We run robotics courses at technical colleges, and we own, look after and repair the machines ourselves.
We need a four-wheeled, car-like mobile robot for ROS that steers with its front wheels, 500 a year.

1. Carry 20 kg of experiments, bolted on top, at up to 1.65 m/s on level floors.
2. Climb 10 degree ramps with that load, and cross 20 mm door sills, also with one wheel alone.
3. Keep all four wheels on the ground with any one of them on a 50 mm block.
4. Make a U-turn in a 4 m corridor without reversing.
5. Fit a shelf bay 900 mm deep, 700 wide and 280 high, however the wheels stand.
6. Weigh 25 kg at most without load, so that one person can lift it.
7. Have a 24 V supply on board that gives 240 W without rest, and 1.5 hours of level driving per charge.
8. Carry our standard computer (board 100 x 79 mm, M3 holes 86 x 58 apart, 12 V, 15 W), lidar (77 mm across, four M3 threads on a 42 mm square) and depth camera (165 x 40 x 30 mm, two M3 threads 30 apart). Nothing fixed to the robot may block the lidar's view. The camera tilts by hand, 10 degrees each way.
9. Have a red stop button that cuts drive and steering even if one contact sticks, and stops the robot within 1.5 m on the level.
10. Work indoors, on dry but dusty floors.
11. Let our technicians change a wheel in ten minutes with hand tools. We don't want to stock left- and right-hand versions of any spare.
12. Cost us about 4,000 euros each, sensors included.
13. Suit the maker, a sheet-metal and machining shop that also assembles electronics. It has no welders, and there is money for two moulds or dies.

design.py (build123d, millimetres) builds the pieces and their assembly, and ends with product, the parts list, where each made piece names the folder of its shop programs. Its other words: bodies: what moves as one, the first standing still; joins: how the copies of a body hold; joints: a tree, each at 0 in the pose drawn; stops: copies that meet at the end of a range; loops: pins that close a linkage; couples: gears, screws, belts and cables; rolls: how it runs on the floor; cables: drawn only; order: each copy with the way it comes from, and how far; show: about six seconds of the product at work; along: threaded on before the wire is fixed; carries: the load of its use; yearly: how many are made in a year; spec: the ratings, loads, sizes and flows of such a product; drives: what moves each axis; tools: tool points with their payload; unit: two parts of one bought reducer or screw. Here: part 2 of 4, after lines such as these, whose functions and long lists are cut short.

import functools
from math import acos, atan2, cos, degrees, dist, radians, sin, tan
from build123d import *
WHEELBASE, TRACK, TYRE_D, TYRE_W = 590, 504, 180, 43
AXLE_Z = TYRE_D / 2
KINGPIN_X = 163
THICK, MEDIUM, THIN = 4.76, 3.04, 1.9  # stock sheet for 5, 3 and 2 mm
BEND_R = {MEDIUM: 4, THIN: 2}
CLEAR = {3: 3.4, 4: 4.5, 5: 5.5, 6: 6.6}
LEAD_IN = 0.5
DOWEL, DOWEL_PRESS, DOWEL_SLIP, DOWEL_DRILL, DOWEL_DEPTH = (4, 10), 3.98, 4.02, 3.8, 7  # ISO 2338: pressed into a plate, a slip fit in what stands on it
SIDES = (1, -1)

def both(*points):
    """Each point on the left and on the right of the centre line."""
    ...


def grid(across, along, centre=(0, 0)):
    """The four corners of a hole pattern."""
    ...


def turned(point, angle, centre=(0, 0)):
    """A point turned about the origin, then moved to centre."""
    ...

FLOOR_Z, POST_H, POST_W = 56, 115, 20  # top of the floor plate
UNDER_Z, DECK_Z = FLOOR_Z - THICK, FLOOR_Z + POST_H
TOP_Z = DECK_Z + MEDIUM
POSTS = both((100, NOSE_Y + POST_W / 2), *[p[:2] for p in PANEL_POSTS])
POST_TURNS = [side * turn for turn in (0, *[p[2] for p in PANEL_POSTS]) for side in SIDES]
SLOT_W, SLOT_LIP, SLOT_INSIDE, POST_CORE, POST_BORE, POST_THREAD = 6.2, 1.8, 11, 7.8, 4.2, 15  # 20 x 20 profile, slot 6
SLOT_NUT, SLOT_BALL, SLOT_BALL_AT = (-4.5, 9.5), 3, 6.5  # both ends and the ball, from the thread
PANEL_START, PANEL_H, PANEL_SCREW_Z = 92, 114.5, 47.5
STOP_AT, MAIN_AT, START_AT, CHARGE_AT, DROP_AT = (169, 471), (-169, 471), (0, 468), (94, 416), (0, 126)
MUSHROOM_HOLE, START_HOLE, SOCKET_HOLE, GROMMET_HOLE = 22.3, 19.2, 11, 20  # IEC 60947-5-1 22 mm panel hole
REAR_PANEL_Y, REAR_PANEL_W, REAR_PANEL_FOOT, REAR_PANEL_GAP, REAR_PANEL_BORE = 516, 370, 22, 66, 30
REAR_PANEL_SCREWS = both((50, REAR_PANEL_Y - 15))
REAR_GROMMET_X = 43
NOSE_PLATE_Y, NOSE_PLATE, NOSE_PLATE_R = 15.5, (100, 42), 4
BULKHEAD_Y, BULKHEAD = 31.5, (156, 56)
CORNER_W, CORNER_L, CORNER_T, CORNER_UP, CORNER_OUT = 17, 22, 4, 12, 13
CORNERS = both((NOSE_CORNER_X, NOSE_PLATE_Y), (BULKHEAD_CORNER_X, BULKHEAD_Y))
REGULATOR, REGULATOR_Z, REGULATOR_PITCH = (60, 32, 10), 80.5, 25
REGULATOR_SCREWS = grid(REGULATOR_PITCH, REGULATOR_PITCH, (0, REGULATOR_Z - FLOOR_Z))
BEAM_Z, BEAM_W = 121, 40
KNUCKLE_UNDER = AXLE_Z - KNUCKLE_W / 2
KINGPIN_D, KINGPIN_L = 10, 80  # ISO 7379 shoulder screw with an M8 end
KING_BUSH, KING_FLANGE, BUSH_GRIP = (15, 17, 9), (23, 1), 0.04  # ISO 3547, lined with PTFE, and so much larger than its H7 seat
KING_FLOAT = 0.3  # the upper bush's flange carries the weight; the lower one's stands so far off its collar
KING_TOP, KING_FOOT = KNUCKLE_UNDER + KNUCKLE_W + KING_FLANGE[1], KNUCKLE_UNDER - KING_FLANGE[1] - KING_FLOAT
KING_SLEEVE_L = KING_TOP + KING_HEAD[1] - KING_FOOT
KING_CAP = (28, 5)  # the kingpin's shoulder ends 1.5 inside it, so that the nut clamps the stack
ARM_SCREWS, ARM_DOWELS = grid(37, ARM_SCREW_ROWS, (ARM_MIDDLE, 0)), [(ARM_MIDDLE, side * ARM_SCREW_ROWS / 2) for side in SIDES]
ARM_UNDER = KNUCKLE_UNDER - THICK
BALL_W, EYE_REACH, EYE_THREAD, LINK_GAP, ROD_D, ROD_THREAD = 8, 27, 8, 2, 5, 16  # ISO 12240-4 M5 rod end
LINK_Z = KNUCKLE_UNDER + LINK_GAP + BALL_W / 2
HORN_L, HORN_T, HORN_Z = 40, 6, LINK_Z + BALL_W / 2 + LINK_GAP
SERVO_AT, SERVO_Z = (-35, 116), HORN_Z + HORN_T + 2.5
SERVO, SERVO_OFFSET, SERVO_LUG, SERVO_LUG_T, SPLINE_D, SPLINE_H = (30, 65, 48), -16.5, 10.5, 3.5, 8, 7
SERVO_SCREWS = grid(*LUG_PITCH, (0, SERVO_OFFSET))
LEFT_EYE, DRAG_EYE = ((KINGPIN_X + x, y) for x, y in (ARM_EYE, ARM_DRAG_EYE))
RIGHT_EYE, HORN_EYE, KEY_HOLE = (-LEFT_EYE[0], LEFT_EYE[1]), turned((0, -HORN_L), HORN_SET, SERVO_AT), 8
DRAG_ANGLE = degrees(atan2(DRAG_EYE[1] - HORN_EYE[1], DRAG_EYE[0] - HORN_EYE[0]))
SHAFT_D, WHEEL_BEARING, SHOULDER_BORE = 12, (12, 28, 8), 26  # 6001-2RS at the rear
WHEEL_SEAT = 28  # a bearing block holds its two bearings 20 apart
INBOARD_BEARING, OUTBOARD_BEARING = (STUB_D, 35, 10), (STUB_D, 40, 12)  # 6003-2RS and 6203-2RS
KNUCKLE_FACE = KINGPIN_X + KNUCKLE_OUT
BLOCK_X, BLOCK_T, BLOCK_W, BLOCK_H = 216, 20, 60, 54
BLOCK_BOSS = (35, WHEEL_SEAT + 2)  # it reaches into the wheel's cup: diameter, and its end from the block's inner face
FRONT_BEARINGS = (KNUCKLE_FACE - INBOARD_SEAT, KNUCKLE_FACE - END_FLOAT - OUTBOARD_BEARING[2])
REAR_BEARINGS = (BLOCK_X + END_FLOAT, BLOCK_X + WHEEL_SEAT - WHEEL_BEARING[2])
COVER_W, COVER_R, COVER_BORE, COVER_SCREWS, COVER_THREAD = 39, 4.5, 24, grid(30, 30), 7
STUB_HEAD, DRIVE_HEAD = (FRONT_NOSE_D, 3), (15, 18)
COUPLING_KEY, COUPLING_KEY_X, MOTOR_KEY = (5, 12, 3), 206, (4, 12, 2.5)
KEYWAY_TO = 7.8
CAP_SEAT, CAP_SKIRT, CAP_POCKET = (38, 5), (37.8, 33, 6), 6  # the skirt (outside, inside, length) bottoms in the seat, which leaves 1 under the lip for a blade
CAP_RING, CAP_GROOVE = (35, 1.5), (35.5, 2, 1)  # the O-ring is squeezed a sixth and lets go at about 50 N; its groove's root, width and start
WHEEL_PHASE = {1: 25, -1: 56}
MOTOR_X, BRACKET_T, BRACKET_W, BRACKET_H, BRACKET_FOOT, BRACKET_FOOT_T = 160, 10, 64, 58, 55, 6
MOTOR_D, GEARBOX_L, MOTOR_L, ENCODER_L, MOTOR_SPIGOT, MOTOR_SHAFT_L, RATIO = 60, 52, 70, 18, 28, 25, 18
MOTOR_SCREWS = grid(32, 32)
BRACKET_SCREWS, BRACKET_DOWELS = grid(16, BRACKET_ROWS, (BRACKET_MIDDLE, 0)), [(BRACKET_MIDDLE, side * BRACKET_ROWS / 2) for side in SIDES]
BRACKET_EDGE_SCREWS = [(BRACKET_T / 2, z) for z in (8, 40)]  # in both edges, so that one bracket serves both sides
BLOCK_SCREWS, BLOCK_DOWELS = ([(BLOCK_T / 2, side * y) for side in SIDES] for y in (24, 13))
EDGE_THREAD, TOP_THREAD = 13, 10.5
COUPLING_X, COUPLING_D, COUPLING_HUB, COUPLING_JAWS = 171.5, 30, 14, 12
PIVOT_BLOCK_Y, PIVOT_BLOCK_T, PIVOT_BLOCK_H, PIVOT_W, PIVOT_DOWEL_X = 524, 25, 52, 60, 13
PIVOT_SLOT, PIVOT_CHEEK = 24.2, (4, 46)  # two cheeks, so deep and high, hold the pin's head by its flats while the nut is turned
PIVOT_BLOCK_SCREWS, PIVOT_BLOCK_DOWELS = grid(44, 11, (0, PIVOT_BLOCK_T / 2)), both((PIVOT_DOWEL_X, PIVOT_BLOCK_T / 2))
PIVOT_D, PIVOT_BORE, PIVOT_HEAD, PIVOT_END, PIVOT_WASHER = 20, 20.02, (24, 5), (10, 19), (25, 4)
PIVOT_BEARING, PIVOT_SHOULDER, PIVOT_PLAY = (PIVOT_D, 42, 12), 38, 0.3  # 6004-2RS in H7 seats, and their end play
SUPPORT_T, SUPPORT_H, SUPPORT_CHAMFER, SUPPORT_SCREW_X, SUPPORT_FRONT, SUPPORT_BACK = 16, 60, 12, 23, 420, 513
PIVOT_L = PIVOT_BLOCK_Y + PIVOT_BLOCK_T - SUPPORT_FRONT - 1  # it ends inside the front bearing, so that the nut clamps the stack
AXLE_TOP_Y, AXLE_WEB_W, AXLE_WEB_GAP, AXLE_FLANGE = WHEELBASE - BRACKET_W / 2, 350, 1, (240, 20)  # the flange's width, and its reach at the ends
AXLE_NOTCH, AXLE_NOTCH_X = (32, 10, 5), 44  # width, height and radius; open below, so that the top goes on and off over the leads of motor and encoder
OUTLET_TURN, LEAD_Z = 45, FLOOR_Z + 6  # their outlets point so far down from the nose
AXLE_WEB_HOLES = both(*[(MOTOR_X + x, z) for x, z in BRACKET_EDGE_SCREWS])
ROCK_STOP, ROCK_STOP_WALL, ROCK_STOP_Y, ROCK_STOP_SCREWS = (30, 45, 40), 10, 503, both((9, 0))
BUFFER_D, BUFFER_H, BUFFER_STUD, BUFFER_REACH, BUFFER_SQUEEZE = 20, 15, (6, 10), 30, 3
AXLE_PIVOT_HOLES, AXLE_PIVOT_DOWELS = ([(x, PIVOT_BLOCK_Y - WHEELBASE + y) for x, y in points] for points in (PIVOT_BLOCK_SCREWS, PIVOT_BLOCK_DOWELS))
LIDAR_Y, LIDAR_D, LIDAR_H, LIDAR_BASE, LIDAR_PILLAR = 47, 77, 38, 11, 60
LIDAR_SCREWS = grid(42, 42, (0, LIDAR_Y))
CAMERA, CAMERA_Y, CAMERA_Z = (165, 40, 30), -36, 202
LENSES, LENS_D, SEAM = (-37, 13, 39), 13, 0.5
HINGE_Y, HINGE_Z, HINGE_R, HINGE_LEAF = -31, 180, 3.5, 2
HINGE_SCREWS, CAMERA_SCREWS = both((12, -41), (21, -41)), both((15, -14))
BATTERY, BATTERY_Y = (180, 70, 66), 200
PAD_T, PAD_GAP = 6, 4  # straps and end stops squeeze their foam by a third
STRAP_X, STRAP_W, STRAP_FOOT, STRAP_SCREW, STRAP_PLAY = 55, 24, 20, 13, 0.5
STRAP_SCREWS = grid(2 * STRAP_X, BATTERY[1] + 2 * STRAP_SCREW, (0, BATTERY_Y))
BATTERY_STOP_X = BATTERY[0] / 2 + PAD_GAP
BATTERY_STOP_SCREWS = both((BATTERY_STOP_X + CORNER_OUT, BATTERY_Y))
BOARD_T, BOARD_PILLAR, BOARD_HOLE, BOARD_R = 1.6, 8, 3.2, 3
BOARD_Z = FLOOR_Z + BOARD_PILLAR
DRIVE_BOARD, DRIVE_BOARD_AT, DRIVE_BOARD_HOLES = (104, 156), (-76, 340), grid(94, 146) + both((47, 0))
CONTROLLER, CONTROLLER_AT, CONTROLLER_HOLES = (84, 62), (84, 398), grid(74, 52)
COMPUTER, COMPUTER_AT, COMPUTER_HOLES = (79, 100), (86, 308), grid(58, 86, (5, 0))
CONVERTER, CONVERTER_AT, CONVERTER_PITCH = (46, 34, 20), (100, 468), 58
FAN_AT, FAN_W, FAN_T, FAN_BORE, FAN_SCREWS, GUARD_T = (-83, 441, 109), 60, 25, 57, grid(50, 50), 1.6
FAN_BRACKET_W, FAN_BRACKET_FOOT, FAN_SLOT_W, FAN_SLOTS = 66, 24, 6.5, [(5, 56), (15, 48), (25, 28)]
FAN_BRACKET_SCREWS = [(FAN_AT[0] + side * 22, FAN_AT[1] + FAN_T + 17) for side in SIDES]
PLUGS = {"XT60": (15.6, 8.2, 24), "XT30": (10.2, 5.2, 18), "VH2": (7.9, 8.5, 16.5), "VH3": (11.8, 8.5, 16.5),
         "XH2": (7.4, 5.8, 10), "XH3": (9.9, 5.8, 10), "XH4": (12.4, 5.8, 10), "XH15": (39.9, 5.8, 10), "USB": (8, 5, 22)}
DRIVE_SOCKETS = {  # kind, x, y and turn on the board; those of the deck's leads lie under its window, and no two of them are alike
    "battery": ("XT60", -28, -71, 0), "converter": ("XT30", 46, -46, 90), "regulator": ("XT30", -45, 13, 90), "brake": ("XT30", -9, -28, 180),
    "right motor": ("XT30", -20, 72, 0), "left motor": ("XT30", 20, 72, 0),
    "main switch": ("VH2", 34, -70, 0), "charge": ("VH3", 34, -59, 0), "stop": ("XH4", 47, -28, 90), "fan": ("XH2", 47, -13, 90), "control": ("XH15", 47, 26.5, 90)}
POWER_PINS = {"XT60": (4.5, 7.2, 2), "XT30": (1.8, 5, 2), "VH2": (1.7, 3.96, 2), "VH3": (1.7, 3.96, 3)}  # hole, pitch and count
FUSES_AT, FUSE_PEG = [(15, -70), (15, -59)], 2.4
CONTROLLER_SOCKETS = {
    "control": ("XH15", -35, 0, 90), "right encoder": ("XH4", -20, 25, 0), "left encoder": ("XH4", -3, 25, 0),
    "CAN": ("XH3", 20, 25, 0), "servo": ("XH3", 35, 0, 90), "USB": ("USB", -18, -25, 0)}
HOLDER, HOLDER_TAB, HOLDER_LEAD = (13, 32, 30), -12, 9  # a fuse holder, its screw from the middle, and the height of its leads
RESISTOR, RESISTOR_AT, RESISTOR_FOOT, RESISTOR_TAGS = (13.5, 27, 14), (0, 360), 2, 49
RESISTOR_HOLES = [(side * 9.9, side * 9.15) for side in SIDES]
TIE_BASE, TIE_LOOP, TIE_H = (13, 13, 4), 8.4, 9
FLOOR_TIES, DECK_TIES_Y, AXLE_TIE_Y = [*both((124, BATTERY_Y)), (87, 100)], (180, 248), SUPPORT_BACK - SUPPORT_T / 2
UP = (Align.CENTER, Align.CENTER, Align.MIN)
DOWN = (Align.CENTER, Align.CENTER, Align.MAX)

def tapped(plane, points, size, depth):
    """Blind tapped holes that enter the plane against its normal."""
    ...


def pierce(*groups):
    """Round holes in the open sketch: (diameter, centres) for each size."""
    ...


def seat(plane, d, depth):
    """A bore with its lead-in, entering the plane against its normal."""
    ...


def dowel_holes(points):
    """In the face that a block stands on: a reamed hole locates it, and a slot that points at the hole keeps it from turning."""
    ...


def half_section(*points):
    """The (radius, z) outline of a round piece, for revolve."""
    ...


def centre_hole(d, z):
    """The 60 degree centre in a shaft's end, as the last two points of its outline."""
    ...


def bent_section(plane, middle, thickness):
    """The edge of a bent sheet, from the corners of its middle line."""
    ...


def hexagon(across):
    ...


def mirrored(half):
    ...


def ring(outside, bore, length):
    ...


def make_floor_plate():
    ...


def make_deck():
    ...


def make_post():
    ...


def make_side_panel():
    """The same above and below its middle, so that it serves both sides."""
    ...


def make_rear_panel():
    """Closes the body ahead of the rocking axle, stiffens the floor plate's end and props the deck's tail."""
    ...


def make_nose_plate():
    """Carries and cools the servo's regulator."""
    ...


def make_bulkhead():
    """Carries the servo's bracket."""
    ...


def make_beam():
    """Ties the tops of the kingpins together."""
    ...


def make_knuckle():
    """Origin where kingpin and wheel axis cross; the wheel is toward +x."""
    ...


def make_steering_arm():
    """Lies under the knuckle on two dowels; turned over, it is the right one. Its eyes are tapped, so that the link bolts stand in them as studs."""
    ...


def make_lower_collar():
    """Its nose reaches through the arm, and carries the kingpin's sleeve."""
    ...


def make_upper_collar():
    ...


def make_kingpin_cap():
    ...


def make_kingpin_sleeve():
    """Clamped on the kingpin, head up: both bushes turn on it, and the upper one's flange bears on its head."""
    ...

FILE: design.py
AXLE_TOP_LINE = [(-MEDIUM / 2, AXLE_WEB_GAP), (-MEDIUM / 2, PIVOT_BLOCK_H + MEDIUM / 2), (PIVOT_BLOCK_Y - AXLE_TOP_Y, PIVOT_BLOCK_H + MEDIUM / 2)]


def make_axle_top():
    """An angle that stiffens the axle: its flange lies on the pivot block, its web on both motor brackets. Origin on the axle plate, behind the web."""
    (width, reach), front, bend = AXLE_FLANGE, AXLE_TOP_LINE[-1][0], PIVOT_BLOCK_H - BEND_R[MEDIUM]
    with BuildPart() as top:
        extrude(bent_section(Plane.YZ, AXLE_TOP_LINE, MEDIUM), amount=width / 2, both=True)
        with BuildSketch(Plane.XY.offset(PIVOT_BLOCK_H)):
            Rectangle(width, -front, align=(Align.CENTER, Align.MAX))
            Polygon(*mirrored([(PIVOT_W / 2, front), (width / 2, -reach), (width / 2, 0)]), align=None, mode=Mode.SUBTRACT)
            with Locations(*[(x, WHEELBASE - AXLE_TOP_Y + y) for x, y in AXLE_PIVOT_HOLES]):
                Circle(CLEAR[5] / 2)
        extrude(amount=MEDIUM, dir=(0, 0, 1), mode=Mode.SUBTRACT)
        with BuildSketch(Plane.XZ):
            with Locations((0, AXLE_WEB_GAP)):
                Rectangle(AXLE_WEB_W, bend - AXLE_WEB_GAP, align=(Align.CENTER, Align.MIN))
        extrude(amount=MEDIUM)
        with BuildSketch(Plane.XZ):
            with Locations(*both((AXLE_NOTCH_X, 0))):
                RectangleRounded(AXLE_NOTCH[0], 2 * AXLE_NOTCH[1], AXLE_NOTCH[2])
            with Locations(*AXLE_WEB_HOLES):
                Circle(CLEAR[5] / 2)
        extrude(amount=MEDIUM, mode=Mode.SUBTRACT)
    return top.part


def foot_holes(screws, dowels):
    """The holes for screws and dowels in the face that a block stands on."""
    tapped(Plane((0, 0, 0), x_dir=(1, 0, 0), z_dir=(0, 0, -1)), [(x, -y) for x, y in screws], 5, EDGE_THREAD)
    dowel_holes(dowels)


def make_motor_bracket():
    """Origin under the gearbox's face; the foot points to the wheel."""
    with BuildPart() as bracket:
        with BuildSketch(Plane.XZ):
            Rectangle(BRACKET_T, BRACKET_H, align=Align.MIN)
            Rectangle(BRACKET_FOOT, BRACKET_FOOT_T, align=Align.MIN)
        extrude(amount=BRACKET_W / 2, both=True)
        face = Plane((0, 0, AXLE_Z - FLOOR_Z), x_dir=(0, 1, 0), z_dir=(-1, 0, 0))
        seat(face, MOTOR_SPIGOT, BRACKET_T)
        with Locations(face), Locations(*MOTOR_SCREWS):
            Hole(CLEAR[5] / 2, BRACKET_T)
        with Locations(*BRACKET_SCREWS):
            Hole(CLEAR[5] / 2, BRACKET_FOOT_T)
        dowel_holes(BRACKET_DOWELS)
        for side in SIDES:
            edge = Plane((0, -side * BRACKET_W / 2, 0), x_dir=(1, 0, 0), z_dir=(0, -side, 0))
            tapped(edge, [(x, side * z) for x, z in BRACKET_EDGE_SCREWS], 5, TOP_THREAD)
    return bracket.part


def make_bearing_block():
    """Origin under its inner face, where the bearings go in."""
    face = Plane((0, 0, AXLE_Z - FLOOR_Z), x_dir=(0, 1, 0), z_dir=(-1, 0, 0))
    with BuildPart() as block:
        Box(BLOCK_T, BLOCK_W, BLOCK_H, align=(Align.MIN, Align.CENTER, Align.MIN))
        with Locations(face):
            Cylinder(BLOCK_BOSS[0] / 2, BLOCK_BOSS[1], align=DOWN)
            Hole(SHOULDER_BORE / 2)
        seat(face, WHEEL_BEARING[1], WHEEL_SEAT)
        tapped(face, COVER_SCREWS, 3, COVER_THREAD)
        foot_holes(BLOCK_SCREWS, BLOCK_DOWELS)
    return block.part


def make_pivot_block():
    """Origin under its front face."""
    with BuildPart() as block:
        Box(PIVOT_W, PIVOT_BLOCK_T, PIVOT_BLOCK_H, align=(Align.CENTER, Align.MIN, Align.MIN))
        with Locations((0, PIVOT_BLOCK_T)):
            Box(PIVOT_W, *PIVOT_CHEEK, align=(Align.CENTER, Align.MIN, Align.MIN))
            Box(PIVOT_SLOT, *PIVOT_CHEEK, align=(Align.CENTER, Align.MIN, Align.MIN), mode=Mode.SUBTRACT)
        seat(Plane((0, PIVOT_BLOCK_T, AXLE_Z - FLOOR_Z), z_dir=(0, 1, 0)), PIVOT_BORE, PIVOT_BLOCK_T)
        tapped(Plane.XY.offset(PIVOT_BLOCK_H), PIVOT_BLOCK_SCREWS, 5, TOP_THREAD)
        foot_holes(PIVOT_BLOCK_SCREWS, PIVOT_BLOCK_DOWELS)
    return block.part


def make_pivot_support():
    """The bearing goes in from +y."""
    face = Plane((0, SUPPORT_T / 2, AXLE_Z - FLOOR_Z), z_dir=(0, 1, 0))
    with BuildPart() as support:
        with BuildSketch(Plane.XZ) as outline:
            Rectangle(PIVOT_W, SUPPORT_H, align=(Align.CENTER, Align.MIN))
            chamfer(outline.vertices().group_by(Axis.Y)[-1], SUPPORT_CHAMFER)
        extrude(amount=SUPPORT_T / 2, both=True)
        with Locations(face):
            Hole(PIVOT_SHOULDER / 2)
        seat(face, *PIVOT_BEARING[1:])
        tapped(-Plane.XY, both((SUPPORT_SCREW_X, 0)), 6, EDGE_THREAD)
        dowel_holes(both((PIVOT_DOWEL_X, 0)))
    return support.part


PIVOT_PIN = [  # (radius, z) from under the head to the thread's tip
    (PIVOT_D / 2, 0), (PIVOT_D / 2, PIVOT_L - LEAD_IN), (PIVOT_D / 2 - LEAD_IN, PIVOT_L), (PIVOT_END[0] / 2, PIVOT_L),
    (PIVOT_END[0] / 2, PIVOT_L + PIVOT_END[1] - 1), (PIVOT_END[0] / 2 - 1, PIVOT_L + PIVOT_END[1])]
PIVOT_SLEEVE_L, PIVOT_SLEEVE_BORE, PIVOT_WASHER_BORE, PIVOT_CENTRE = PIVOT_BLOCK_Y - SUPPORT_BACK, 20.5, 10.5, 3
PIVOT_SPACER_L = SUPPORT_BACK - SUPPORT_FRONT - 2 * PIVOT_BEARING[2] + PIVOT_PLAY


def make_pivot_pin():
    """The lock nut on its M10 end clamps block, sleeve, inner rings and spacer against its head."""
    with BuildPart() as pin:
        with BuildSketch():
            hexagon(PIVOT_HEAD[0])
        extrude(amount=-PIVOT_HEAD[1])
        revolve(half_section((0, 0), *PIVOT_PIN, *centre_hole(PIVOT_CENTRE, PIVOT_PIN[-1][1])), Axis.Z)
    return pin.part


def make_pivot_spacer():
    return ring(PIVOT_WASHER[0], PIVOT_SLEEVE_BORE, PIVOT_SPACER_L)


def make_pivot_sleeve():
    return ring(PIVOT_WASHER[0], PIVOT_SLEEVE_BORE, PIVOT_SLEEVE_L)


def make_pivot_washer():
    """Bridges the front bearing's bore, from the lock nut to the inner ring."""
    return ring(PIVOT_WASHER[0], PIVOT_WASHER_BORE, PIVOT_WASHER[1])


def make_rock_stop():
    """An angle that stands on the floor plate's end and holds a buffer over the axle plate; origin under its leg."""
    width, reach, height = ROCK_STOP
    with BuildPart() as stop:
        with BuildSketch(Plane.YZ):
            with Locations((-ROCK_STOP_WALL / 2, height)):
                Rectangle(ROCK_STOP_WALL, height, align=(Align.MIN, Align.MAX))
                Rectangle(reach, ROCK_STOP_WALL, align=(Align.MIN, Align.MAX))
        extrude(amount=width / 2, both=True)
        with Locations((0, BUFFER_REACH)):
            Hole(BUFFER_STUD[0] / 2)
        tapped(-Plane.XY, ROCK_STOP_SCREWS, 5, EDGE_THREAD)
    return stop.part


# ================================================================ electrics that the shop makes
STRAP_TOP, STRAP_LEG = BATTERY[2] + PAD_GAP + THIN / 2, BATTERY[1] / 2 + THIN / 2 + STRAP_PLAY
STRAP_LINE = mirrored([(BATTERY[1] / 2 + STRAP_FOOT, THIN / 2), (STRAP_LEG, THIN / 2), (STRAP_LEG, STRAP_TOP)])


def make_battery_strap():
    with BuildPart() as strap:
        extrude(bent_section(Plane.YZ, STRAP_LINE, THIN), amount=STRAP_W / 2, both=True)
        with Locations(*[(0, side * (BATTERY[1] / 2 + STRAP_SCREW)) for side in SIDES]):
            Hole(CLEAR[4] / 2, THIN)
    return strap.part


FAN_HEIGHT = FAN_AT[2] - FLOOR_Z
FAN_BRACKET_LINE = [(MEDIUM / 2, FAN_HEIGHT + FAN_BRACKET_W / 2), (MEDIUM / 2, MEDIUM / 2), (FAN_BRACKET_FOOT, MEDIUM / 2)]


def make_fan_bracket():
    """Its slots guard the fan's back; origin on the floor plate, under the fan."""
    with BuildPart() as bracket:
        extrude(bent_section(Plane.YZ, FAN_BRACKET_LINE, MEDIUM), amount=FAN_BRACKET_W / 2, both=True)
        with BuildSketch(Plane.XZ):
            with Locations((0, FAN_HEIGHT)):
                with Locations(*FAN_SCREWS):
                    Circle(CLEAR[4] / 2)
                for x, length in FAN_SLOTS:
                    with Locations(*both((x, 0))):
                        SlotOverall(length, FAN_SLOT_W, rotation=90)
        extrude(amount=-MEDIUM, mode=Mode.SUBTRACT)
        with Locations(*[(x - FAN_AT[0], y - FAN_AT[1] - FAN_T) for x, y in FAN_BRACKET_SCREWS]):
            Hole(CLEAR[4] / 2, MEDIUM)
    return bracket.part


def bare_board(size, holes, *more):
    with BuildPart() as board:
        with BuildSketch():
            RectangleRounded(*size, BOARD_R)
            pierce((BOARD_HOLE, holes), *more)
        extrude(amount=BOARD_T)
    return board.part


def make_drive_board():
    """Branch fuses, two stop relays and one that precharges, two H bridges with their shunts, and the 5 V supply."""
    power = [(*POWER_PINS[kind], (x, y), turn) for kind, x, y, turn in DRIVE_SOCKETS.values() if kind in POWER_PINS]
    pins = [(hole, [turned((pitch * (n - (count - 1) / 2), 0), turn, at) for n in range(count)]) for hole, pitch, count, at, turn in power]
    return bare_board(DRIVE_BOARD, DRIVE_BOARD_HOLES, (FUSE_PEG, FUSES_AT), *pins)


def make_controller_board():
    """STM32 with inertial sensor, CAN and USB."""
    return bare_board(CONTROLLER, CONTROLLER_HOLES)


# ================================================================ standard parts
def socket_screw(size, length, head):
    """A screw with a hexagon socket; head is its (radius, z) outline from the shank to the top, and the socket's size."""
    *outline, key = head
    r, top = size / 2, outline[-1][1]
    with BuildPart() as screw:
        revolve(half_section((0, -length), (0.77 * r, -length), (r, 0.12 * size - length), *outline, (0, top)), Axis.Z)
        with BuildSketch(Plane.XY.offset(top)):
            hexagon(key)
        extrude(amount=-0.45 * size, mode=Mode.SUBTRACT)
    return screw.part


@functools.cache
def cap_screw(size, length):
    """ISO 4762."""
    r, key = {3: (2.75, 2.5), 4: (3.5, 3), 5: (4.25, 4), 6: (5, 5)}[size]
    return socket_screw(size, length, [(size / 2, 0), (r, 0), (r, 0.9 * size), (0.9 * r, size), key])


@functools.cache
def button_screw(size, length):
    """ISO 7380."""
    r, h, key = {3: (2.85, 1.65, 2), 4: (3.8, 2.2, 2.5), 5: (4.75, 2.75, 3)}[size]
    return socket_screw(size, length, [(size / 2, 0), (r, 0), (r, 0.15 * h), (0.8 * r, 0.65 * h), (0.45 * r, h), key])


SUNK_D, SUNK_H = 8.96, 2.48


def make_sunk_screw():
    """ISO 10642 M4x10."""
    return socket_screw(4, 10, [(2, -SUNK_H), (SUNK_D / 2, 0), 2.5])


def make_kingpin():
    """ISO 7379 10 x 80 with an M8 end."""
    r = KINGPIN_D / 2 - 0.01
    with BuildPart() as pin:
        revolve(half_section((0, 7), (7.5, 7), (8, 6.5), (8, 0), (r, 0), (r, LEAD_IN - KINGPIN_L), (4, -KINGPIN_L), (4, -KINGPIN_L - 12.3), (3.3, -KINGPIN_L - 13), (0, -KINGPIN_L - 13)), Axis.Z)
        with BuildSketch(Plane.XY.offset(7)):
            hexagon(5)
        extrude(amount=-4, mode=Mode.SUBTRACT)
    return pin.part


def nut(size, across, height, collar_top=0):
    with BuildPart() as part:
        with BuildSketch():
            hexagon(across)
        extrude(amount=height)
        revolve(half_section((0, 0), (across / 2, 0), (across * 0.6, across * 0.06), (across * 0.6, height - across * 0.06), (across / 2, height), (0, height)), Axis.Z, mode=Mode.INTERSECT)
        if collar_top:
            with Locations((0, 0, height)):
                Cone(across * 0.47, across * 0.4, collar_top - height, align=UP)
        Hole(size / 2)
    return part.part


def lock_nut(size):
    """ISO 7040."""
    return nut(size, *{4: (7, 3.2, 5), 5: (8, 4.7, 6.2), 8: (13, 6.8, 9.2), 10: (16, 8.4, 11.4)}[size])


WASHERS = {4: (9, 4.3, 0.8), 5: (10, 5.3, 1), 8: (16, 8.4, 1.6), 10: (20, 10.5, 2)}  # ISO 7089
JAM_NUT_H = 2.5


def bearing_rings(bore, outside, width):
    """Inner and outer ring."""
    split = bore + 0.32 * (outside - bore)
    with BuildPart() as outer:
        Cylinder(outside / 2, width, align=UP)
        chamfer(outer.edges().filter_by(GeomType.CIRCLE), 0.3)
        Hole(split / 2 + 0.3)
    return ring(split, bore, width), outer.part


def make_kingpin_bush():
    """ISO 3547; its flange lies at z = 0."""
    bore, outside, length = KING_BUSH
    with BuildPart() as bush:
        Cylinder((outside + BUSH_GRIP) / 2, length, align=UP)
        chamfer(bush.edges().sort_by(Axis.Z)[-1], 0.3)
        Cylinder(KING_FLANGE[0] / 2, KING_FLANGE[1], align=UP)
        Hole(bore / 2)
    return bush.part


def parallel_key(key):
    """DIN 6885 A; origin on the keyseat's floor."""
    with BuildPart() as part:
        with BuildSketch(Plane.YZ):
            SlotOverall(key[1], key[0], rotation=90)
        extrude(amount=key[0])
    return part.part


def make_dowel():
    """ISO 2338."""
    with BuildPart() as dowel:
        Cylinder(DOWEL[0] / 2, DOWEL[1], align=UP)
        chamfer(dowel.edges().filter_by(GeomType.CIRCLE), 0.4)
    return dowel.part


def make_cap_ring():
    """An O-ring, stretched into its groove."""
    with BuildPart() as part:
        Torus((CAP_GROOVE[0] + CAP_SEAT[0]) / 4, CAP_RING[1] / 2)
    return part.part


def pillar(height, across=5):
    """A brass hexagon pillar, M3 at both ends: a stud below, a tapped hole above."""
    with BuildPart() as part:
        with BuildSketch():
            hexagon(across)
        extrude(amount=height)
        Cylinder(1.5, 5, align=DOWN)
        with Locations((0, 0, height)):
            Cylinder(1.5, 6, align=DOWN, mode=Mode.SUBTRACT)
    return part.part


def make_lidar_pillar():
    return pillar(LIDAR_PILLAR, 4.7)


def make_slot_nut():
    """For slot 6 of a 20 x 20 profile: its sprung ball presses on the slot's floor and keeps it where it is put. Origin on the post's face, z outward."""
    with BuildPart() as part:
        with BuildSketch(Plane.XZ.offset(-SLOT_NUT[1])):
            Polygon(*mirrored([(2.9, -0.6), (2.9, -SLOT_LIP), (5, -SLOT_LIP), (5, -3.4), (3.3, -5.1)]), align=None)
        extrude(amount=SLOT_NUT[1] - SLOT_NUT[0], dir=(0, -1, 0))
        with Locations((0, SLOT_BALL_AT, (POST_CORE - POST_W + SLOT_BALL) / 2)):
            Sphere(SLOT_BALL / 2)
        Hole(4 / 2)
    return part.part


def make_corner_bracket():
    """Origin at the foot of its back; the foot points to -y."""
    with BuildPart() as bracket:
        with BuildSketch(Plane.XZ):
            Rectangle(CORNER_W, CORNER_L - CORNER_W / 2, align=(Align.CENTER, Align.MIN))
            with Locations((0, CORNER_L - CORNER_W / 2)):
                Circle(CORNER_W / 2)
        extrude(amount=CORNER_T)
        Box(CORNER_W, CORNER_L, CORNER_T, align=(Align.CENTER, Align.MAX, Align.MIN))
        for x in (-CORNER_W / 2, CORNER_W / 2 - 1.8):
            with BuildSketch(Plane.YZ.offset(x)):
                Polygon((0, 0), (0, 13), (-CORNER_T, 13), (-16, CORNER_T), (-16, 0), align=None)
            extrude(amount=1.8, dir=(1, 0, 0))
        for plane in (Plane((0, -CORNER_OUT, CORNER_T)), Plane((0, -CORNER_T, CORNER_UP), z_dir=(0, -1, 0))):
            with Locations(plane):
                CounterSinkHole(CLEAR[4] / 2, SUNK_D / 2, CORNER_T, 90)
    return bracket.part


def make_rod_end():
    """ISO 12240-4, female M5; origin in the ball, the shank toward +x."""
    with BuildPart() as eye:
        Cylinder(9, 6)
        with BuildSketch(Plane.YZ.offset(7)):
            Circle(3)
        with BuildSketch(Plane.YZ.offset(14)):
            Circle(4.5)
        loft()
        with BuildSketch(Plane.YZ.offset(14)):
            Circle(4.5)
        extrude(amount=EYE_REACH - 18)
        with BuildSketch(Plane.YZ.offset(EYE_REACH - 4)):
            hexagon(9)
        extrude(amount=4)
        Sphere(5.6, mode=Mode.SUBTRACT)
        with Locations(Plane.YZ.offset(EYE_REACH)):
            Cylinder(ROD_D / 2, 11, align=DOWN, mode=Mode.SUBTRACT)
    return eye.part


def make_rod_ball():
    with BuildPart() as ball:
        Sphere(5.55)
        Box(12, 12, BALL_W, mode=Mode.INTERSECT)
        Hole(ROD_D / 2)
    return ball.part


def make_buffer():
    """A rubber buffer with a stud."""
    with BuildPart() as buffer:
        Cylinder(BUFFER_D / 2, BUFFER_H, align=UP)
        Cylinder(BUFFER_STUD[0] / 2, BUFFER_STUD[1], align=DOWN)
    return buffer.part


def grommet(wall):
    """For a 20 mm hole in a wall from z = 0 to wall."""
    r = GROMMET_HOLE / 2
    with BuildPart() as part:
        revolve(half_section((7.5, -2), (r - 0.5, -2), (r + 0.8, -0.5), (r + 0.8, 0), (r, 0), (r, wall), (r + 2, wall), (r + 2, wall + 1.5), (7.5, wall + 1.5)), Axis.Z)
    return part.part


def make_battery_pad():
    with BuildPart() as pad:
        Box(STRAP_W, BATTERY[1] - 8, PAD_T, align=DOWN)
    return pad.part


def make_cable_tie():
    """A tie on its base, round leads that run along y; each is pulled tight, but all are drawn at one size."""
    with BuildPart() as tie:
        Box(*TIE_BASE, align=UP)
        with BuildSketch(Plane.XZ):
            with Locations((0, TIE_H)):
                Circle(TIE_LOOP / 2 + 1)
                Circle(TIE_LOOP / 2, mode=Mode.SUBTRACT)
        extrude(amount=1.8, both=True)
    return tie.part


def make_fuse_holder():
    """The blade fuse lies under its cap; a lead leaves at each end."""
    with BuildPart() as holder:
        with BuildSketch():
            RectangleRounded(*HOLDER[:2], 3)
        extrude(amount=HOLDER[2])
        with BuildSketch():
            with Locations((HOLDER_TAB / 2, 0)):
                SlotCenterToCenter(-HOLDER_TAB, 10)
            pierce((CLEAR[4], [(HOLDER_TAB, 0)]))
        extrude(amount=3)
    return holder.part


def make_brake_resistor():
    """Aluminium clad, with a tag at each end; the floor plate is its heat sink."""
    with BuildPart() as resistor:
        Box(*RESISTOR, align=UP)
        with Locations((0, 0, RESISTOR[2])), GridLocations(3, 0, 4, 1):
            Box(1.5, RESISTOR[1], 1.5, align=DOWN, mode=Mode.SUBTRACT)
        with Locations((0, 0, RESISTOR[2] / 2)):
            Cylinder(1, RESISTOR_TAGS, rotation=(90, 0, 0))
        with BuildSketch():
            with Locations(*RESISTOR_HOLES):
                RectangleRounded(8, 8, 1)
            pierce((BOARD_HOLE, RESISTOR_HOLES))
        extrude(amount=RESISTOR_FOOT)
    return resistor.part


# ================================================================ units that are bought
def make_gearbox():
    """Ring gear and output bearings; z points to the wheel from the mounting face."""
    with BuildPart() as gearbox:
        Cylinder(MOTOR_D / 2, 12, align=DOWN)
        Cylinder(MOTOR_D / 2 - 2, GEARBOX_L, align=DOWN)
        Cylinder(MOTOR_SPIGOT / 2 - 0.01, 3, align=UP)
        with Locations((0, 0, -16)):
            Cylinder(23, GEARBOX_L - 20, align=DOWN, mode=Mode.SUBTRACT)
        Hole(SHAFT_D / 2 + 0.05)
        with Locations(*MOTOR_SCREWS):
            Cylinder(5 / 2, 11, align=DOWN, mode=Mode.SUBTRACT)
    return gearbox.part


def make_gearbox_output():
    """The last planet carrier with its keyed shaft; the teeth are left out."""
    with BuildPart() as output:
        with Locations((0, 0, -16.2)):
            Cylinder(SHAFT_D / 2, MOTOR_SHAFT_L + 16.2, align=UP)
            Cylinder(22.5, 6, align=DOWN)
        with Locations((0, 0, -22.2)), PolarLocations(14, 3):
            Cylinder(8.5, 24, align=DOWN)
        with Locations((SHAFT_D / 2 - MOTOR_KEY[2], 0, MOTOR_SHAFT_L - 7)):
            add(parallel_key(MOTOR_KEY))
    return output.part


MOTOR_BACK = -GEARBOX_L - MOTOR_L
MOTOR_OUTLET, ENCODER_OUTLET = (-MOTOR_D / 2 - 1.5, MOTOR_BACK + 14), (-29, MOTOR_BACK - 4)


def make_motor():
    """Can, magnets and brush end, with the leads' outlet toward -y."""
    with BuildPart() as motor:
        with Locations((0, 0, -GEARBOX_L)):
            Cylinder(MOTOR_D / 2, MOTOR_L, align=DOWN)
        chamfer(motor.edges().filter_by(GeomType.CIRCLE), 1.5)
        with Locations((0, MOTOR_OUTLET[0], MOTOR_OUTLET[1])):
            Box(10, 6, 12, align=(Align.CENTER, Align.MIN, Align.CENTER))
        with Locations((0, 0, -GEARBOX_L - 7)):
            Cylinder(20, MOTOR_L - 17, align=DOWN, mode=Mode.SUBTRACT)
        Hole(4.05, -MOTOR_BACK)
    return motor.part


def make_motor_rotor():
    """Armature with the first sun and the encoder's magnet."""
    with BuildPart() as rotor:
        with Locations((0, 0, -24)):
            Cylinder(4, -MOTOR_BACK - 24 + 5, align=DOWN)
            Cylinder(5, 22, align=DOWN)
        with Locations((0, 0, -GEARBOX_L - 7.2)):
            Cylinder(19.5, 40, align=DOWN)
            Cylinder(10, MOTOR_L - 17.4, align=DOWN)
        with Locations((0, 0, MOTOR_BACK - 2)):
            Cylinder(9, 4, align=DOWN)
    return rotor.part


def make_encoder():
    with BuildPart() as encoder:
        with Locations((0, 0, MOTOR_BACK)):
            Cylinder(25, ENCODER_L, align=DOWN)
            fillet(encoder.edges().sort_by(Axis.Z)[0], 3)
            Cylinder(11, 8, align=DOWN, mode=Mode.SUBTRACT)
        with Locations((0, ENCODER_OUTLET[0], ENCODER_OUTLET[1])):
            Box(13, 6, 6, align=(Align.CENTER, Align.MIN, Align.CENTER))
    return encoder.part


JAW_ANGLE, JAW_BORE, CLAMP_AT, CLAMP_SEAT = 44, 16, -11, 5
CLAMP_SCREW = Pos(CLAMP_AT, -CLAMP_SEAT, COUPLING_HUB / 2) * Rot(90, 0, 0)


def sector(angle, start, inside, outside):
    """A piece of a ring, to be added to the open sketch."""
    with BuildSketch(mode=Mode.PRIVATE) as piece:
        Circle(outside)
        Circle(inside, mode=Mode.SUBTRACT)
        Polygon((0, 0), turned((2 * outside, 0), start), turned((2 * outside, 0), start + angle), align=None, mode=Mode.INTERSECT)
    return piece.sketch


def coupling_hub(bore, key, keyway, jaws):
    """A keyed clamping hub with three jaws; z = 0 is its back."""
    r = COUPLING_D / 2
    with BuildPart() as hub:
        Cylinder(r, COUPLING_HUB, align=UP)
        with BuildSketch(Plane.XY.offset(COUPLING_HUB)):
            with PolarLocations(0, 3):
                add(sector(JAW_ANGLE, jaws - JAW_ANGLE / 2, JAW_BORE / 2, r))
        extrude(amount=COUPLING_JAWS - 1.5)
        Hole(bore / 2)
        Box(keyway, key, COUPLING_HUB, align=(Align.MIN, Align.CENTER, Align.MIN), mode=Mode.SUBTRACT)
        Box(r, 1, COUPLING_HUB, align=(Align.MAX, Align.CENTER, Align.MIN), mode=Mode.SUBTRACT)
        with Locations(CLAMP_SCREW):
            Cylinder(3.2, 10, align=UP, mode=Mode.SUBTRACT)
            Cylinder(CLEAR[3] / 2, CLAMP_SEAT, align=DOWN, mode=Mode.SUBTRACT)
            Cylinder(3 / 2, 20, align=DOWN, mode=Mode.SUBTRACT)
    return hub.part


def make_motor_coupling():
    return coupling_hub(SHAFT_D, MOTOR_KEY[0], KEYWAY_TO, 30)


def make_wheel_coupling():
    return coupling_hub(DRIVE_HEAD[0], COUPLING_KEY[0], 9.8, 30)

def make_coupling_spider():
    with BuildPart() as spider:
        with BuildSketch():
            Circle(JAW_BORE / 2)
            with PolarLocations(0, 6):
                add(sector(60 - JAW_ANGLE, JAW_ANGLE / 2 - 30, JAW_BORE / 2 - 1, COUPLING_D / 2))
        extrude(amount=COUPLING_JAWS)
    return spider.part


def spline():
    """The servo's 18-tooth output spline."""
    return Polygon(*[turned((SPLINE_D / 2 - 0.35 * (k % 2), 0), 10 * k) for k in range(36)], align=None)


def make_servo():
    """It hangs output down; origin in the face that the output leaves."""
    with BuildPart() as servo:
        with BuildSketch():
            with Locations((0, SERVO_OFFSET)):
                RectangleRounded(*SERVO[:2], 2)
        extrude(amount=SERVO[2])
        with BuildSketch(Plane.XY.offset(SERVO_LUG)):
            with Locations((0, SERVO_OFFSET)):
                RectangleRounded(SERVO[0] - 2, SERVO[1] + 19, 2)
            pierce((CLEAR[4], SERVO_SCREWS))
        extrude(amount=SERVO_LUG_T)
        Cylinder(6.05, 10, align=UP, mode=Mode.SUBTRACT)
    return servo.part


def make_servo_output():
    with BuildPart() as output:
        with Locations((0, 0, -1)):
            Cylinder(6, 10.9, align=UP)
        with BuildSketch():
            spline()
        extrude(amount=-SPLINE_H)
        with Locations((0, 0, -SPLINE_H)):
            Cylinder(1.5, 8, align=UP, mode=Mode.SUBTRACT)
    return output.part


def make_servo_horn():
    with BuildPart() as horn:
        with BuildSketch():
            Circle(8)
            with Locations((0, -HORN_L / 2)):
                SlotCenterToCenter(HORN_L, 11, rotation=90)
            pierce((CLEAR[3], [(0, 0)]), (5, [(0, -HORN_L)]))
        extrude(amount=HORN_T)
        with BuildSketch(Plane.XY.offset(SERVO_Z - SPLINE_H - HORN_Z)):
            spline()
        extrude(amount=HORN_T, mode=Mode.SUBTRACT)
    return horn.part


def make_servo_regulator():
    """Its base lies on z = 0."""
    with BuildPart() as regulator:
        with BuildSketch():
            RectangleRounded(*REGULATOR[:2], 2)
        extrude(amount=REGULATOR[2])
        with Locations(*grid(REGULATOR_PITCH, REGULATOR_PITCH)):
            Cylinder(1.5, 7, align=UP, mode=Mode.SUBTRACT)
    return regulator.part


def make_converter():
    with BuildPart() as converter:
        Box(*CONVERTER, align=UP)
        with Locations((0, 0, CONVERTER[2])), GridLocations(6, 0, 7, 1):
            Box(3, CONVERTER[1], 5, align=DOWN, mode=Mode.SUBTRACT)
        with BuildSketch():
            SlotCenterToCenter(CONVERTER_PITCH, 12)
            pierce((CLEAR[4], both((CONVERTER_PITCH / 2, 0))))
        extrude(amount=3)
    return converter.part


BATTERY_OUTLET = (-20, BATTERY[1] / 2 + 14, 46)


def make_battery():
    with BuildPart() as battery:
        Box(*BATTERY, align=UP)
        fillet(battery.edges().filter_by(Axis.Z), 6)
        with Locations(BATTERY_OUTLET):
            Box(PLUGS["XT60"][0], 14, PLUGS["XT60"][1], align=(Align.CENTER, Align.MAX, Align.CENTER))
    return battery.part


PORT_X = -COMPUTER[0] / 2
PORTS = {"power": (-43, 9, 11), "display": (-27, 18, 6), "USB A": (-7, 14, 16), "USB B": (10, 14, 16), "network": (28, 16, 14)}  # y, width, height
BUTTON_HEADER = (35, 20, BOARD_T + 9)


def make_computer():
    """The carrier board with its ports toward -x."""
    with BuildPart() as computer:
        with BuildSketch():
            RectangleRounded(*COMPUTER, 3)
            pierce((BOARD_HOLE, COMPUTER_HOLES))
        extrude(amount=BOARD_T)
        for y, width, height in PORTS.values():
            with Locations((PORT_X, y, BOARD_T)):
                Box(11, width, height, align=(Align.MIN, Align.CENTER, Align.MIN))
        with Locations((*BUTTON_HEADER[:2], BOARD_T)):
            Box(3, 30, 9, align=UP)
        with Locations((7, 0, BOARD_T)):
            Box(45, 70, 7, align=UP)
    return computer.part


def make_computer_cooler():
    with BuildPart() as cooler:
        with Locations((7, 0, BOARD_T + 7)):
            Box(42, 58, 18, align=UP)
        with Locations((7, 0, BOARD_T + 25)):
            with GridLocations(4, 0, 10, 1):
                Box(2, 58, 12, align=DOWN, mode=Mode.SUBTRACT)
            Cylinder(18, 8, align=DOWN)
    return cooler.part


def make_fan():
    """It blows toward +z; frame and rotor are drawn as one."""
    with BuildPart() as fan:
        with BuildSketch():
            RectangleRounded(FAN_W, FAN_W, 4)
            pierce((FAN_BORE, [(0, 0)]), (CLEAR[4], FAN_SCREWS))
        extrude(amount=FAN_T)
        Cylinder(13, FAN_T - 3, align=UP)
        with PolarLocations(0, 2, 45, 180):
            Box(FAN_W + 4, 3, 3, align=UP)
        with PolarLocations(19, 7), Locations(Location((0, 0, 13), (40, 0, 0))):
            Box(16, 15, 1.2)
    return fan.part


def make_fan_guard():
    with BuildPart() as guard:
        with BuildSketch():
            for radius in (30, 23, 16, 9):
                Circle(radius + 0.8)
                Circle(radius - 0.8, mode=Mode.SUBTRACT)
            with PolarLocations(21, 4, 45):
                Rectangle(25, 1.6)
            with Locations(*FAN_SCREWS):
                Circle(3.8)
            pierce((CLEAR[4], FAN_SCREWS))
        extrude(amount=GUARD_T)
    return guard.part


def plug(kind):
    """The soldered socket and the lead's plug in it are drawn as one."""
    w, d, h = PLUGS[kind]
    with BuildPart() as part:
        with BuildSketch() as outline:
            Rectangle(w, d)
            if kind.startswith("XT"):
                chamfer(outline.vertices().group_by(Axis.X)[0], d / 3)
        extrude(amount=h)
        if kind.startswith("XH"):
            with Locations(*both((w / 2 - 2.4, -d / 2, h))):
                Box(1, 1, 6, align=DOWN, mode=Mode.SUBTRACT)
        if kind.startswith("VH"):
            with Locations(*both((w / 2, -d / 2, h))):
                Box(w - 4, 4, 10, align=DOWN, mode=Mode.SUBTRACT)
    return part.part


def make_lidar():
    """The scanning head turns inside its smoked hood."""
    r = LIDAR_D / 2
    with BuildPart() as lidar:
        revolve(half_section((0, 0), (r, 0), (r, LIDAR_BASE), (r - 0.5, LIDAR_BASE), (r - 0.5, LIDAR_H), (0, LIDAR_H)), Axis.Z)
        fillet(lidar.edges().filter_by(GeomType.CIRCLE).sort_by(Axis.Z)[-1], 3)
        with Locations((0, 0, LIDAR_H)):
            Cylinder(1.2, 0.5, align=DOWN, mode=Mode.SUBTRACT)
        with BuildSketch(Plane.XY.offset(LIDAR_H)):  # the seam round the lid
            Circle(r - 3.6)
            Circle(r - 3.6 - SEAM, mode=Mode.SUBTRACT)
        extrude(amount=-SEAM, mode=Mode.SUBTRACT)
        with Locations(*[(x, y - LIDAR_Y) for x, y in LIDAR_SCREWS]):
            Cylinder(1.5, 6, align=UP, mode=Mode.SUBTRACT)
    return lidar.part


CAMERA_BEZEL, CAMERA_RECESS, CAMERA_GLASS, CAMERA_SEAM, CAMERA_OUTLET, CAMERA_BOSS = 4, 2.5, 2, 4, 46, (24, 18, 12)  # the lead's boss: root, end and length


def make_camera():
    """Origin in the middle of its front; it looks toward -y."""
    with BuildPart() as camera:
        with BuildSketch(Plane.XZ):
            SlotOverall(CAMERA[0], CAMERA[2])
        extrude(amount=-CAMERA[1])
        fillet(camera.edges().group_by(Axis.Y)[0] + camera.edges().group_by(Axis.Y)[-1], 1.2)
        with BuildSketch(Plane.XZ):
            SlotOverall(CAMERA[0] - 2 * CAMERA_BEZEL, CAMERA[2] - 2 * CAMERA_BEZEL)
        extrude(amount=-CAMERA_RECESS - CAMERA_GLASS, mode=Mode.SUBTRACT)
        chamfer(camera.faces().sort_by(Axis.Y)[0].inner_wires()[0].edges(), CAMERA_RECESS)  # the bezel slopes in to the glass
        with BuildSketch(Plane.XZ.offset(-CAMERA_SEAM)):
            SlotOverall(CAMERA[0] + 2, CAMERA[2] + 2)
            SlotOverall(CAMERA[0] - 2 * SEAM, CAMERA[2] - 2 * SEAM, mode=Mode.SUBTRACT)
        extrude(amount=-SEAM, mode=Mode.SUBTRACT)
        with Locations(Plane((CAMERA_OUTLET, CAMERA[1], 0), z_dir=(0, 1, 0))):
            Cone(CAMERA_BOSS[0] / 2, CAMERA_BOSS[1] / 2, CAMERA_BOSS[2], align=UP)
        with Locations(*[(x, y - CAMERA_Y, -CAMERA[2] / 2) for x, y in CAMERA_SCREWS]):
            Cylinder(1.5, 6, align=UP, mode=Mode.SUBTRACT)
    return camera.part


def make_camera_glass():
    """Projector, colour lens and infrared lens, two microphones and the proximity sensor."""
    front = Plane.XZ.offset(-CAMERA_RECESS)
    with BuildPart() as glass:
        with BuildSketch(front):
            SlotOverall(CAMERA[0] - 2 * CAMERA_BEZEL, CAMERA[2] - 2 * CAMERA_BEZEL)
        extrude(amount=-CAMERA_GLASS)
        with BuildSketch(front):
            with Locations(*[(x, 0) for x in LENSES]):
                Circle(LENS_D / 2)
                Circle(3, mode=Mode.SUBTRACT)
            with Locations(*both((61, 0))):
                Circle(1)
            with Locations((-24, 5), (-24, -5)):
                Circle(1.6)
        extrude(amount=-1.4, mode=Mode.SUBTRACT)
    return glass.part


HINGE_GAP, HINGE_INNER, HINGE_OUTER, HINGE_CAP, HINGE_PIN = 8, 26, 38, 3, 1.5  # from the middle to a leaf, a barrel and its end; the end cap's length


def make_hinge_base():
    """Two leaves, each with its barrel, on one pin; origin on the hinge's axis."""
    down = TOP_Z - HINGE_Z
    with BuildPart() as base:
        with Locations(*both(((HINGE_INNER + HINGE_OUTER) / 2, 0, 0))):
            Cylinder(HINGE_R, HINGE_OUTER - HINGE_INNER, rotation=(0, 90, 0))
        fillet([base.edges().sort_by(Axis.X)[k] for k in (0, -1)], 1.5)
        with BuildSketch(*[Plane.YZ.offset(side * (HINGE_OUTER - HINGE_CAP)) for side in SIDES]):
            Circle(HINGE_R + 1)
            Circle(HINGE_R - SEAM, mode=Mode.SUBTRACT)
        extrude(amount=SEAM / 2, both=True, mode=Mode.SUBTRACT)
        with BuildSketch(Plane.XY.offset(down)):
            with Locations(*both(((HINGE_GAP + HINGE_OUTER) / 2, -4))):
                RectangleRounded(HINGE_OUTER - HINGE_GAP, 20, 3)
            pierce((CLEAR[3], [(x, y - HINGE_Y) for x, y in HINGE_SCREWS]))
        extrude(amount=HINGE_LEAF)
        with Locations(*both((HINGE_INNER + 3, 0, down))):
            Box(6, 2 * HINGE_R - 1, -down, align=UP)
        Cylinder(HINGE_PIN, 2 * HINGE_OUTER, rotation=(0, 90, 0))
    return base.part


def make_hinge_leaf():
    up, width = CAMERA_Z - CAMERA[2] / 2 - HINGE_Z, 2 * HINGE_INNER - 0.2
    with BuildPart() as leaf:
        Cylinder(HINGE_R - 0.5, width, rotation=(0, 90, 0))
        Box(width, 4, up, align=UP)
        with BuildSketch(Plane.XY.offset(up)):
            Rectangle(width, 24, align=(Align.CENTER, Align.MIN))
            pierce((CLEAR[3], [(x, y - HINGE_Y) for x, y in CAMERA_SCREWS]))
        extrude(amount=-HINGE_LEAF)
        Cylinder(HINGE_PIN + 0.02, width, rotation=(0, 90, 0), mode=Mode.SUBTRACT)
    return leaf.part


SWITCH_DEPTH, BUTTON_TRAVEL, STEM_R = 42, 3, 7


def mushroom_body(collar):
    """Stepped collar, M22 barrel and contact block; origin on the deck's top."""
    with BuildPart() as body:
        Cylinder(15, collar / 2, align=UP)
        chamfer(body.edges().sort_by(Axis.Z)[-1], 0.6)
        Cylinder(14, collar, align=UP)
        chamfer(body.edges().sort_by(Axis.Z)[-1], 0.6)
        Cylinder(11, 16, align=DOWN)
        with Locations((0, 0, -16)):
            Box(15, 15, SWITCH_DEPTH - 16, align=DOWN)
        with Locations((0, 0, collar)):
            Cylinder(STEM_R + 0.05, 12 + BUTTON_TRAVEL, align=DOWN, mode=Mode.SUBTRACT)
    return body.part


def mushroom(diameter, neck, neck_d, crown, rim, dish=0, arrows=0):
    """Origin on the collar's top; it stands its travel above that. dish: the radius of a ball that hollows its top; arrows: sunk arcs for the twist that frees it."""
    r, base = diameter / 2, BUTTON_TRAVEL
    with BuildPart() as button:
        with BuildSketch(Plane.XZ) as section:
            with BuildLine():
                Polyline((r, base + neck + crown / 2), (r, base + neck), (neck_d / 2, base + neck), (neck_d / 2, base), (STEM_R, base), (STEM_R, -12), (0, -12), (0, base + neck + crown))
                TangentArc((0, base + neck + crown), (r, base + neck + crown / 2), tangent=(1, 0))
            make_face()
            fillet([v for v in section.vertices() if v.X > r - 0.1], rim)
        revolve(axis=Axis.Z)
        if dish:
            with Locations(Location((0, 0, base + neck + crown + dish - 2.5), (90, 0, 0))):
                Sphere(dish, mode=Mode.SUBTRACT)
        if arrows:
            with BuildSketch(Plane.XY.offset(base + neck + crown - 2.5)):
                with PolarLocations(0, arrows):
                    add(sector(80, 0, r - 7.5, r - 5.5))
            extrude(amount=2.5, mode=Mode.SUBTRACT)
    return button.part


STOP_COLLAR, MAIN_COLLAR = 8, 9


def make_stop_switch():
    return mushroom_body(STOP_COLLAR)


def make_stop_button():
    return mushroom(40, 12, 30, 8, 1.5, arrows=3)


def make_main_switch():
    return mushroom_body(MAIN_COLLAR)


def make_main_button():
    return mushroom(42, 4, 28, 10, 2.8, dish=60)


def make_start_button():
    with BuildPart() as button:
        revolve(half_section((0, 1.6), (8, 1.6), (8, 1), (8.5, 1), (8.5, 2), (10, 2), (12, 0), (9.5, 0), (9.5, -22), (8, -22), (8, -32), (0, -32)), Axis.Z)
    return button.part


def make_start_socket():
    with BuildPart() as socket:
        with Locations((0, 0, -28)):
            Box(19, 19, 15, align=DOWN)
            Cylinder(8, 4, align=DOWN, mode=Mode.SUBTRACT)
    return socket.part


def make_charge_socket():
    """With its tethered dust cap shut."""
    with BuildPart() as socket:
        revolve(half_section((0, 6), (4.5, 6), (5.5, 3), (7.5, 2.5), (7.5, 0), (5.4, 0), (5.4, -12), (4, -12), (4, -20), (0, -20)), Axis.Z)
        with BuildSketch(Plane.YZ):
            with Locations((8, 5)):
                Circle(4.5)
                Circle(3.2, mode=Mode.SUBTRACT)
        extrude(amount=2.5, both=True)
    return socket.part


# ================================================================ places
FLIP = Rot(180, 0, 0)
TO_NOSE, TO_TAIL = Rot(90, 0, 0), Rot(-90, 0, 0)  # a part's z toward -y and +y
ENDS = [(side, y) for y in (0, WHEELBASE) for side in SIDES]
FRONT, REAR = ENDS[:2], ENDS[2:]


def on_axle(side, y, x, turning=False):
    """On a wheel's axis, x from the centre line, with z outward."""
    return Pos(side * x, y, AXLE_Z) * Rot(0, side * 90, 0) * Rot(0, 0, WHEEL_PHASE[side] * turning)


def sided(side, x, y, z):
    """A piece that points outward on either side."""
    return Pos(side * x, y, z) * Rot(0, 0, 90 - side * 90)


def on_pivot(y):
    return Pos(0, y, AXLE_Z) * TO_NOSE


def on_post(k, z):
    """On the outer face of post k, with z outward and y along the post."""
    return Pos(*POSTS[k], z) * Rot(0, 0, POST_TURNS[k] + (90 if POSTS[k][0] > 0 else -90)) * Pos(0, -POST_W / 2, 0) * TO_NOSE


PANEL_SCREWS = [on_post(k, FLOOR_Z + POST_H / 2 + up * PANEL_SCREW_Z) for k in range(2, len(POSTS)) for up in (-1, 1)]
EYES = [Pos(*eye, LINK_Z) * Rot(0, 0, turn) for eye, turn in ((LEFT_EYE, 180), (RIGHT_EYE, 0), (DRAG_EYE, DRAG_ANGLE + 180), (HORN_EYE, DRAG_ANGLE))]
FAN_FRONT = Pos(*FAN_AT) * TO_NOSE
TIES = [*[Pos(*p, FLOOR_Z) for p in FLOOR_TIES], *[Pos(0, y, DECK_Z) * FLIP for y in DECK_TIES_Y], *[on_axle(side, AXLE_TIE_Y, PIVOT_W / 2) for side in SIDES]]
SOCKETS = [(kind, Pos(at[0] + x, at[1] + y, BOARD_Z + BOARD_T) * Rot(0, 0, turn)) for at, board in ((DRIVE_BOARD_AT, DRIVE_SOCKETS), (CONTROLLER_AT, CONTROLLER_SOCKETS)) for kind, x, y, turn in board.values()]
BATTERY_STOPS = [Pos(side * BATTERY_STOP_X, BATTERY_Y, FLOOR_Z) * Rot(0, 0, side * 90) for side in SIDES]
SWITCH_NUT, START_NUT, CHARGE_NUT = (29, 22, 5), (24, 19, 3), (15, 10.8, 2.5)


def sockets(kind):
    return [place * plug(kind) for k, place in SOCKETS if k == kind]


def each(places, piece):
    return [place * piece for place in places]


def at_height(z, points, turn=Rot()):
    return [Pos(x, y, z) * turn for x, y in points]


if __name__ == "__main__":
    wheel_inner, wheel_outer = bearing_rings(*WHEEL_BEARING)
    inboard_inner, inboard_outer = bearing_rings(*INBOARD_BEARING)
    outboard_inner, outboard_outer = bearing_rings(*OUTBOARD_BEARING)
    pivot_inner, pivot_outer = bearing_rings(*PIVOT_BEARING)
    wheel_bearings = [on_axle(*end, x) for end in REAR for x in REAR_BEARINGS]
    inboard_bearings, outboard_bearings = ([on_axle(*end, x) for end in FRONT] for x in FRONT_BEARINGS)
    king_bushes = [Pos(side * KINGPIN_X, 0, z) * turn for side in SIDES for z, turn in ((KING_FOOT + KING_FLOAT, Rot()), (KING_TOP, FLIP))]
    under_arms = [sided(side, KINGPIN_X, 0, ARM_UNDER) for side in SIDES]
    pivot_bearings = [on_pivot(SUPPORT_FRONT - PIVOT_PLAY + PIVOT_BEARING[2]), on_pivot(SUPPORT_BACK)]
    knuckle_covers, covers = [on_axle(*end, KNUCKLE_FACE) for end in FRONT], [on_axle(*end, BLOCK_X) * FLIP for end in REAR]
    wheels = [on_axle(*end, TRACK / 2, True) for end in ENDS]
    motors, outputs = [on_axle(*end, MOTOR_X) for end in REAR], [on_axle(*end, MOTOR_X, True) for end in REAR]
    cans = [motor * Rot(0, 0, side * OUTLET_TURN) for motor, side in zip(motors, SIDES)]
    couplings = [on_axle(*end, COUPLING_X, True) for end in REAR]
    coupling_ends = [c * Pos(0, 0, 2 * COUPLING_HUB + COUPLING_JAWS) * FLIP for c in couplings]
    kingpins = both((KINGPIN_X, 0))
    hinge, camera = Pos(0, HINGE_Y, HINGE_Z), Pos(0, CAMERA_Y, CAMERA_Z)
    on_rear_axle = lambda points: [(x, WHEELBASE + y) for x, y in points]
    assembly = Compound(children=[
        Pos(0, 0, UNDER_Z) * make_floor_plate(),  # Floor plate-1
        Pos(0, 0, DECK_Z) * make_deck(),  # Deck-1
        *each([Pos(*p, FLOOR_Z) * Rot(0, 0, turn) for p, turn in zip(POSTS, POST_TURNS)], make_post()),  # Post
        *each(at_height(UNDER_Z, POSTS, FLIP) + at_height(TOP_Z + WASHERS[5][2], POSTS), cap_screw(5, 16)),  # Post screw
        *each(at_height(TOP_Z, POSTS), ring(*WASHERS[5])),  # Deck washer
        *each([Pos(0, 0, FLOOR_Z + POST_H / 2) * Rot(0, turn, 0) for turn in (0, 180)], make_side_panel()),  # Side panel
        *each(PANEL_SCREWS, make_slot_nut()),  # Slot nut
        *each([p * Pos(0, 0, THIN) for p in PANEL_SCREWS], ring(*WASHERS[4])),  # Panel washer
        *each([p * Pos(0, 0, THIN + WASHERS[4][2]) for p in PANEL_SCREWS], cap_screw(4, 8)),  # Panel screw
        Pos(0, REAR_PANEL_Y, FLOOR_Z) * make_rear_panel(),  # Rear panel-1
        *each(at_height(FLOOR_Z + THIN, REAR_PANEL_SCREWS + STRAP_SCREWS), button_screw(4, 8)),  # Sheet screw
        *each([Pos(side * REAR_GROMMET_X, REAR_PANEL_Y, AXLE_Z) * TO_NOSE for side in SIDES], grommet(THIN)),  # Panel grommet
        Pos(*DROP_AT, DECK_Z) * grommet(MEDIUM),  # Deck grommet-1
        Pos(0, NOSE_PLATE_Y + THICK, FLOOR_Z) * TO_NOSE * make_nose_plate(),  # Nose plate-1
        Pos(0, BULKHEAD_Y + THICK, FLOOR_Z) * TO_NOSE * make_bulkhead(),  # Bulkhead-1
        *each(at_height(FLOOR_Z, CORNERS) + BATTERY_STOPS, make_corner_bracket()),  # Corner bracket
        *each([Pos(x, y - CORNER_T, FLOOR_Z + CORNER_UP) * TO_NOSE for x, y in CORNERS] + [Pos(x, y - CORNER_OUT, FLOOR_Z + CORNER_T) for x, y in CORNERS], make_sunk_screw()),  # Corner screw
        *each(at_height(FLOOR_Z + CORNER_T, BATTERY_STOP_SCREWS), make_sunk_screw()),  # Corner screw
        Pos(0, NOSE_PLATE_Y + THICK, REGULATOR_Z) * TO_TAIL * make_servo_regulator(),  # Servo regulator-1
        *each([Pos(x, NOSE_PLATE_Y, FLOOR_Z + z) * TO_NOSE for x, z in REGULATOR_SCREWS], cap_screw(3, 10)),  # Regulator screw
        Pos(0, 0, BEAM_Z) * make_beam(),  # Beam-1
        *each(at_height(UNDER_Z - WASHERS[10][2], kingpins, FLIP), make_kingpin()),  # Kingpin
        *each(at_height(UNDER_Z, kingpins, FLIP), ring(*WASHERS[10])),  # Head washer
        *each(at_height(FLOOR_Z, kingpins), make_lower_collar()),  # Lower collar
        *each(at_height(BEAM_Z, kingpins, FLIP), make_upper_collar()),  # Upper collar
        *each(at_height(KING_FOOT + KING_SLEEVE_L, kingpins, FLIP), make_kingpin_sleeve()),  # Kingpin sleeve
        *each(at_height(BEAM_Z + THICK, kingpins), make_kingpin_cap()),  # Kingpin cap
        *each(at_height(BEAM_Z + THICK + KING_CAP[1], kingpins), ring(*WASHERS[8])),  # Nut washer
        *each(at_height(BEAM_Z + THICK + KING_CAP[1] + WASHERS[8][2], kingpins), lock_nut(8)),  # Kingpin nut
        *each(king_bushes, make_kingpin_bush()),  # Kingpin bush
        *each([sided(side, KINGPIN_X, 0, AXLE_Z) for side in SIDES], make_knuckle()),  # Knuckle
        *each([Pos(KINGPIN_X, 0, ARM_UNDER), Pos(-KINGPIN_X, 0, KNUCKLE_UNDER) * Rot(0, 180, 0)], make_steering_arm()),  # Steering arm
        *each([arm * Pos(*p) * FLIP for arm in under_arms for p in ARM_SCREWS], button_screw(4, 12)),  # Arm screw
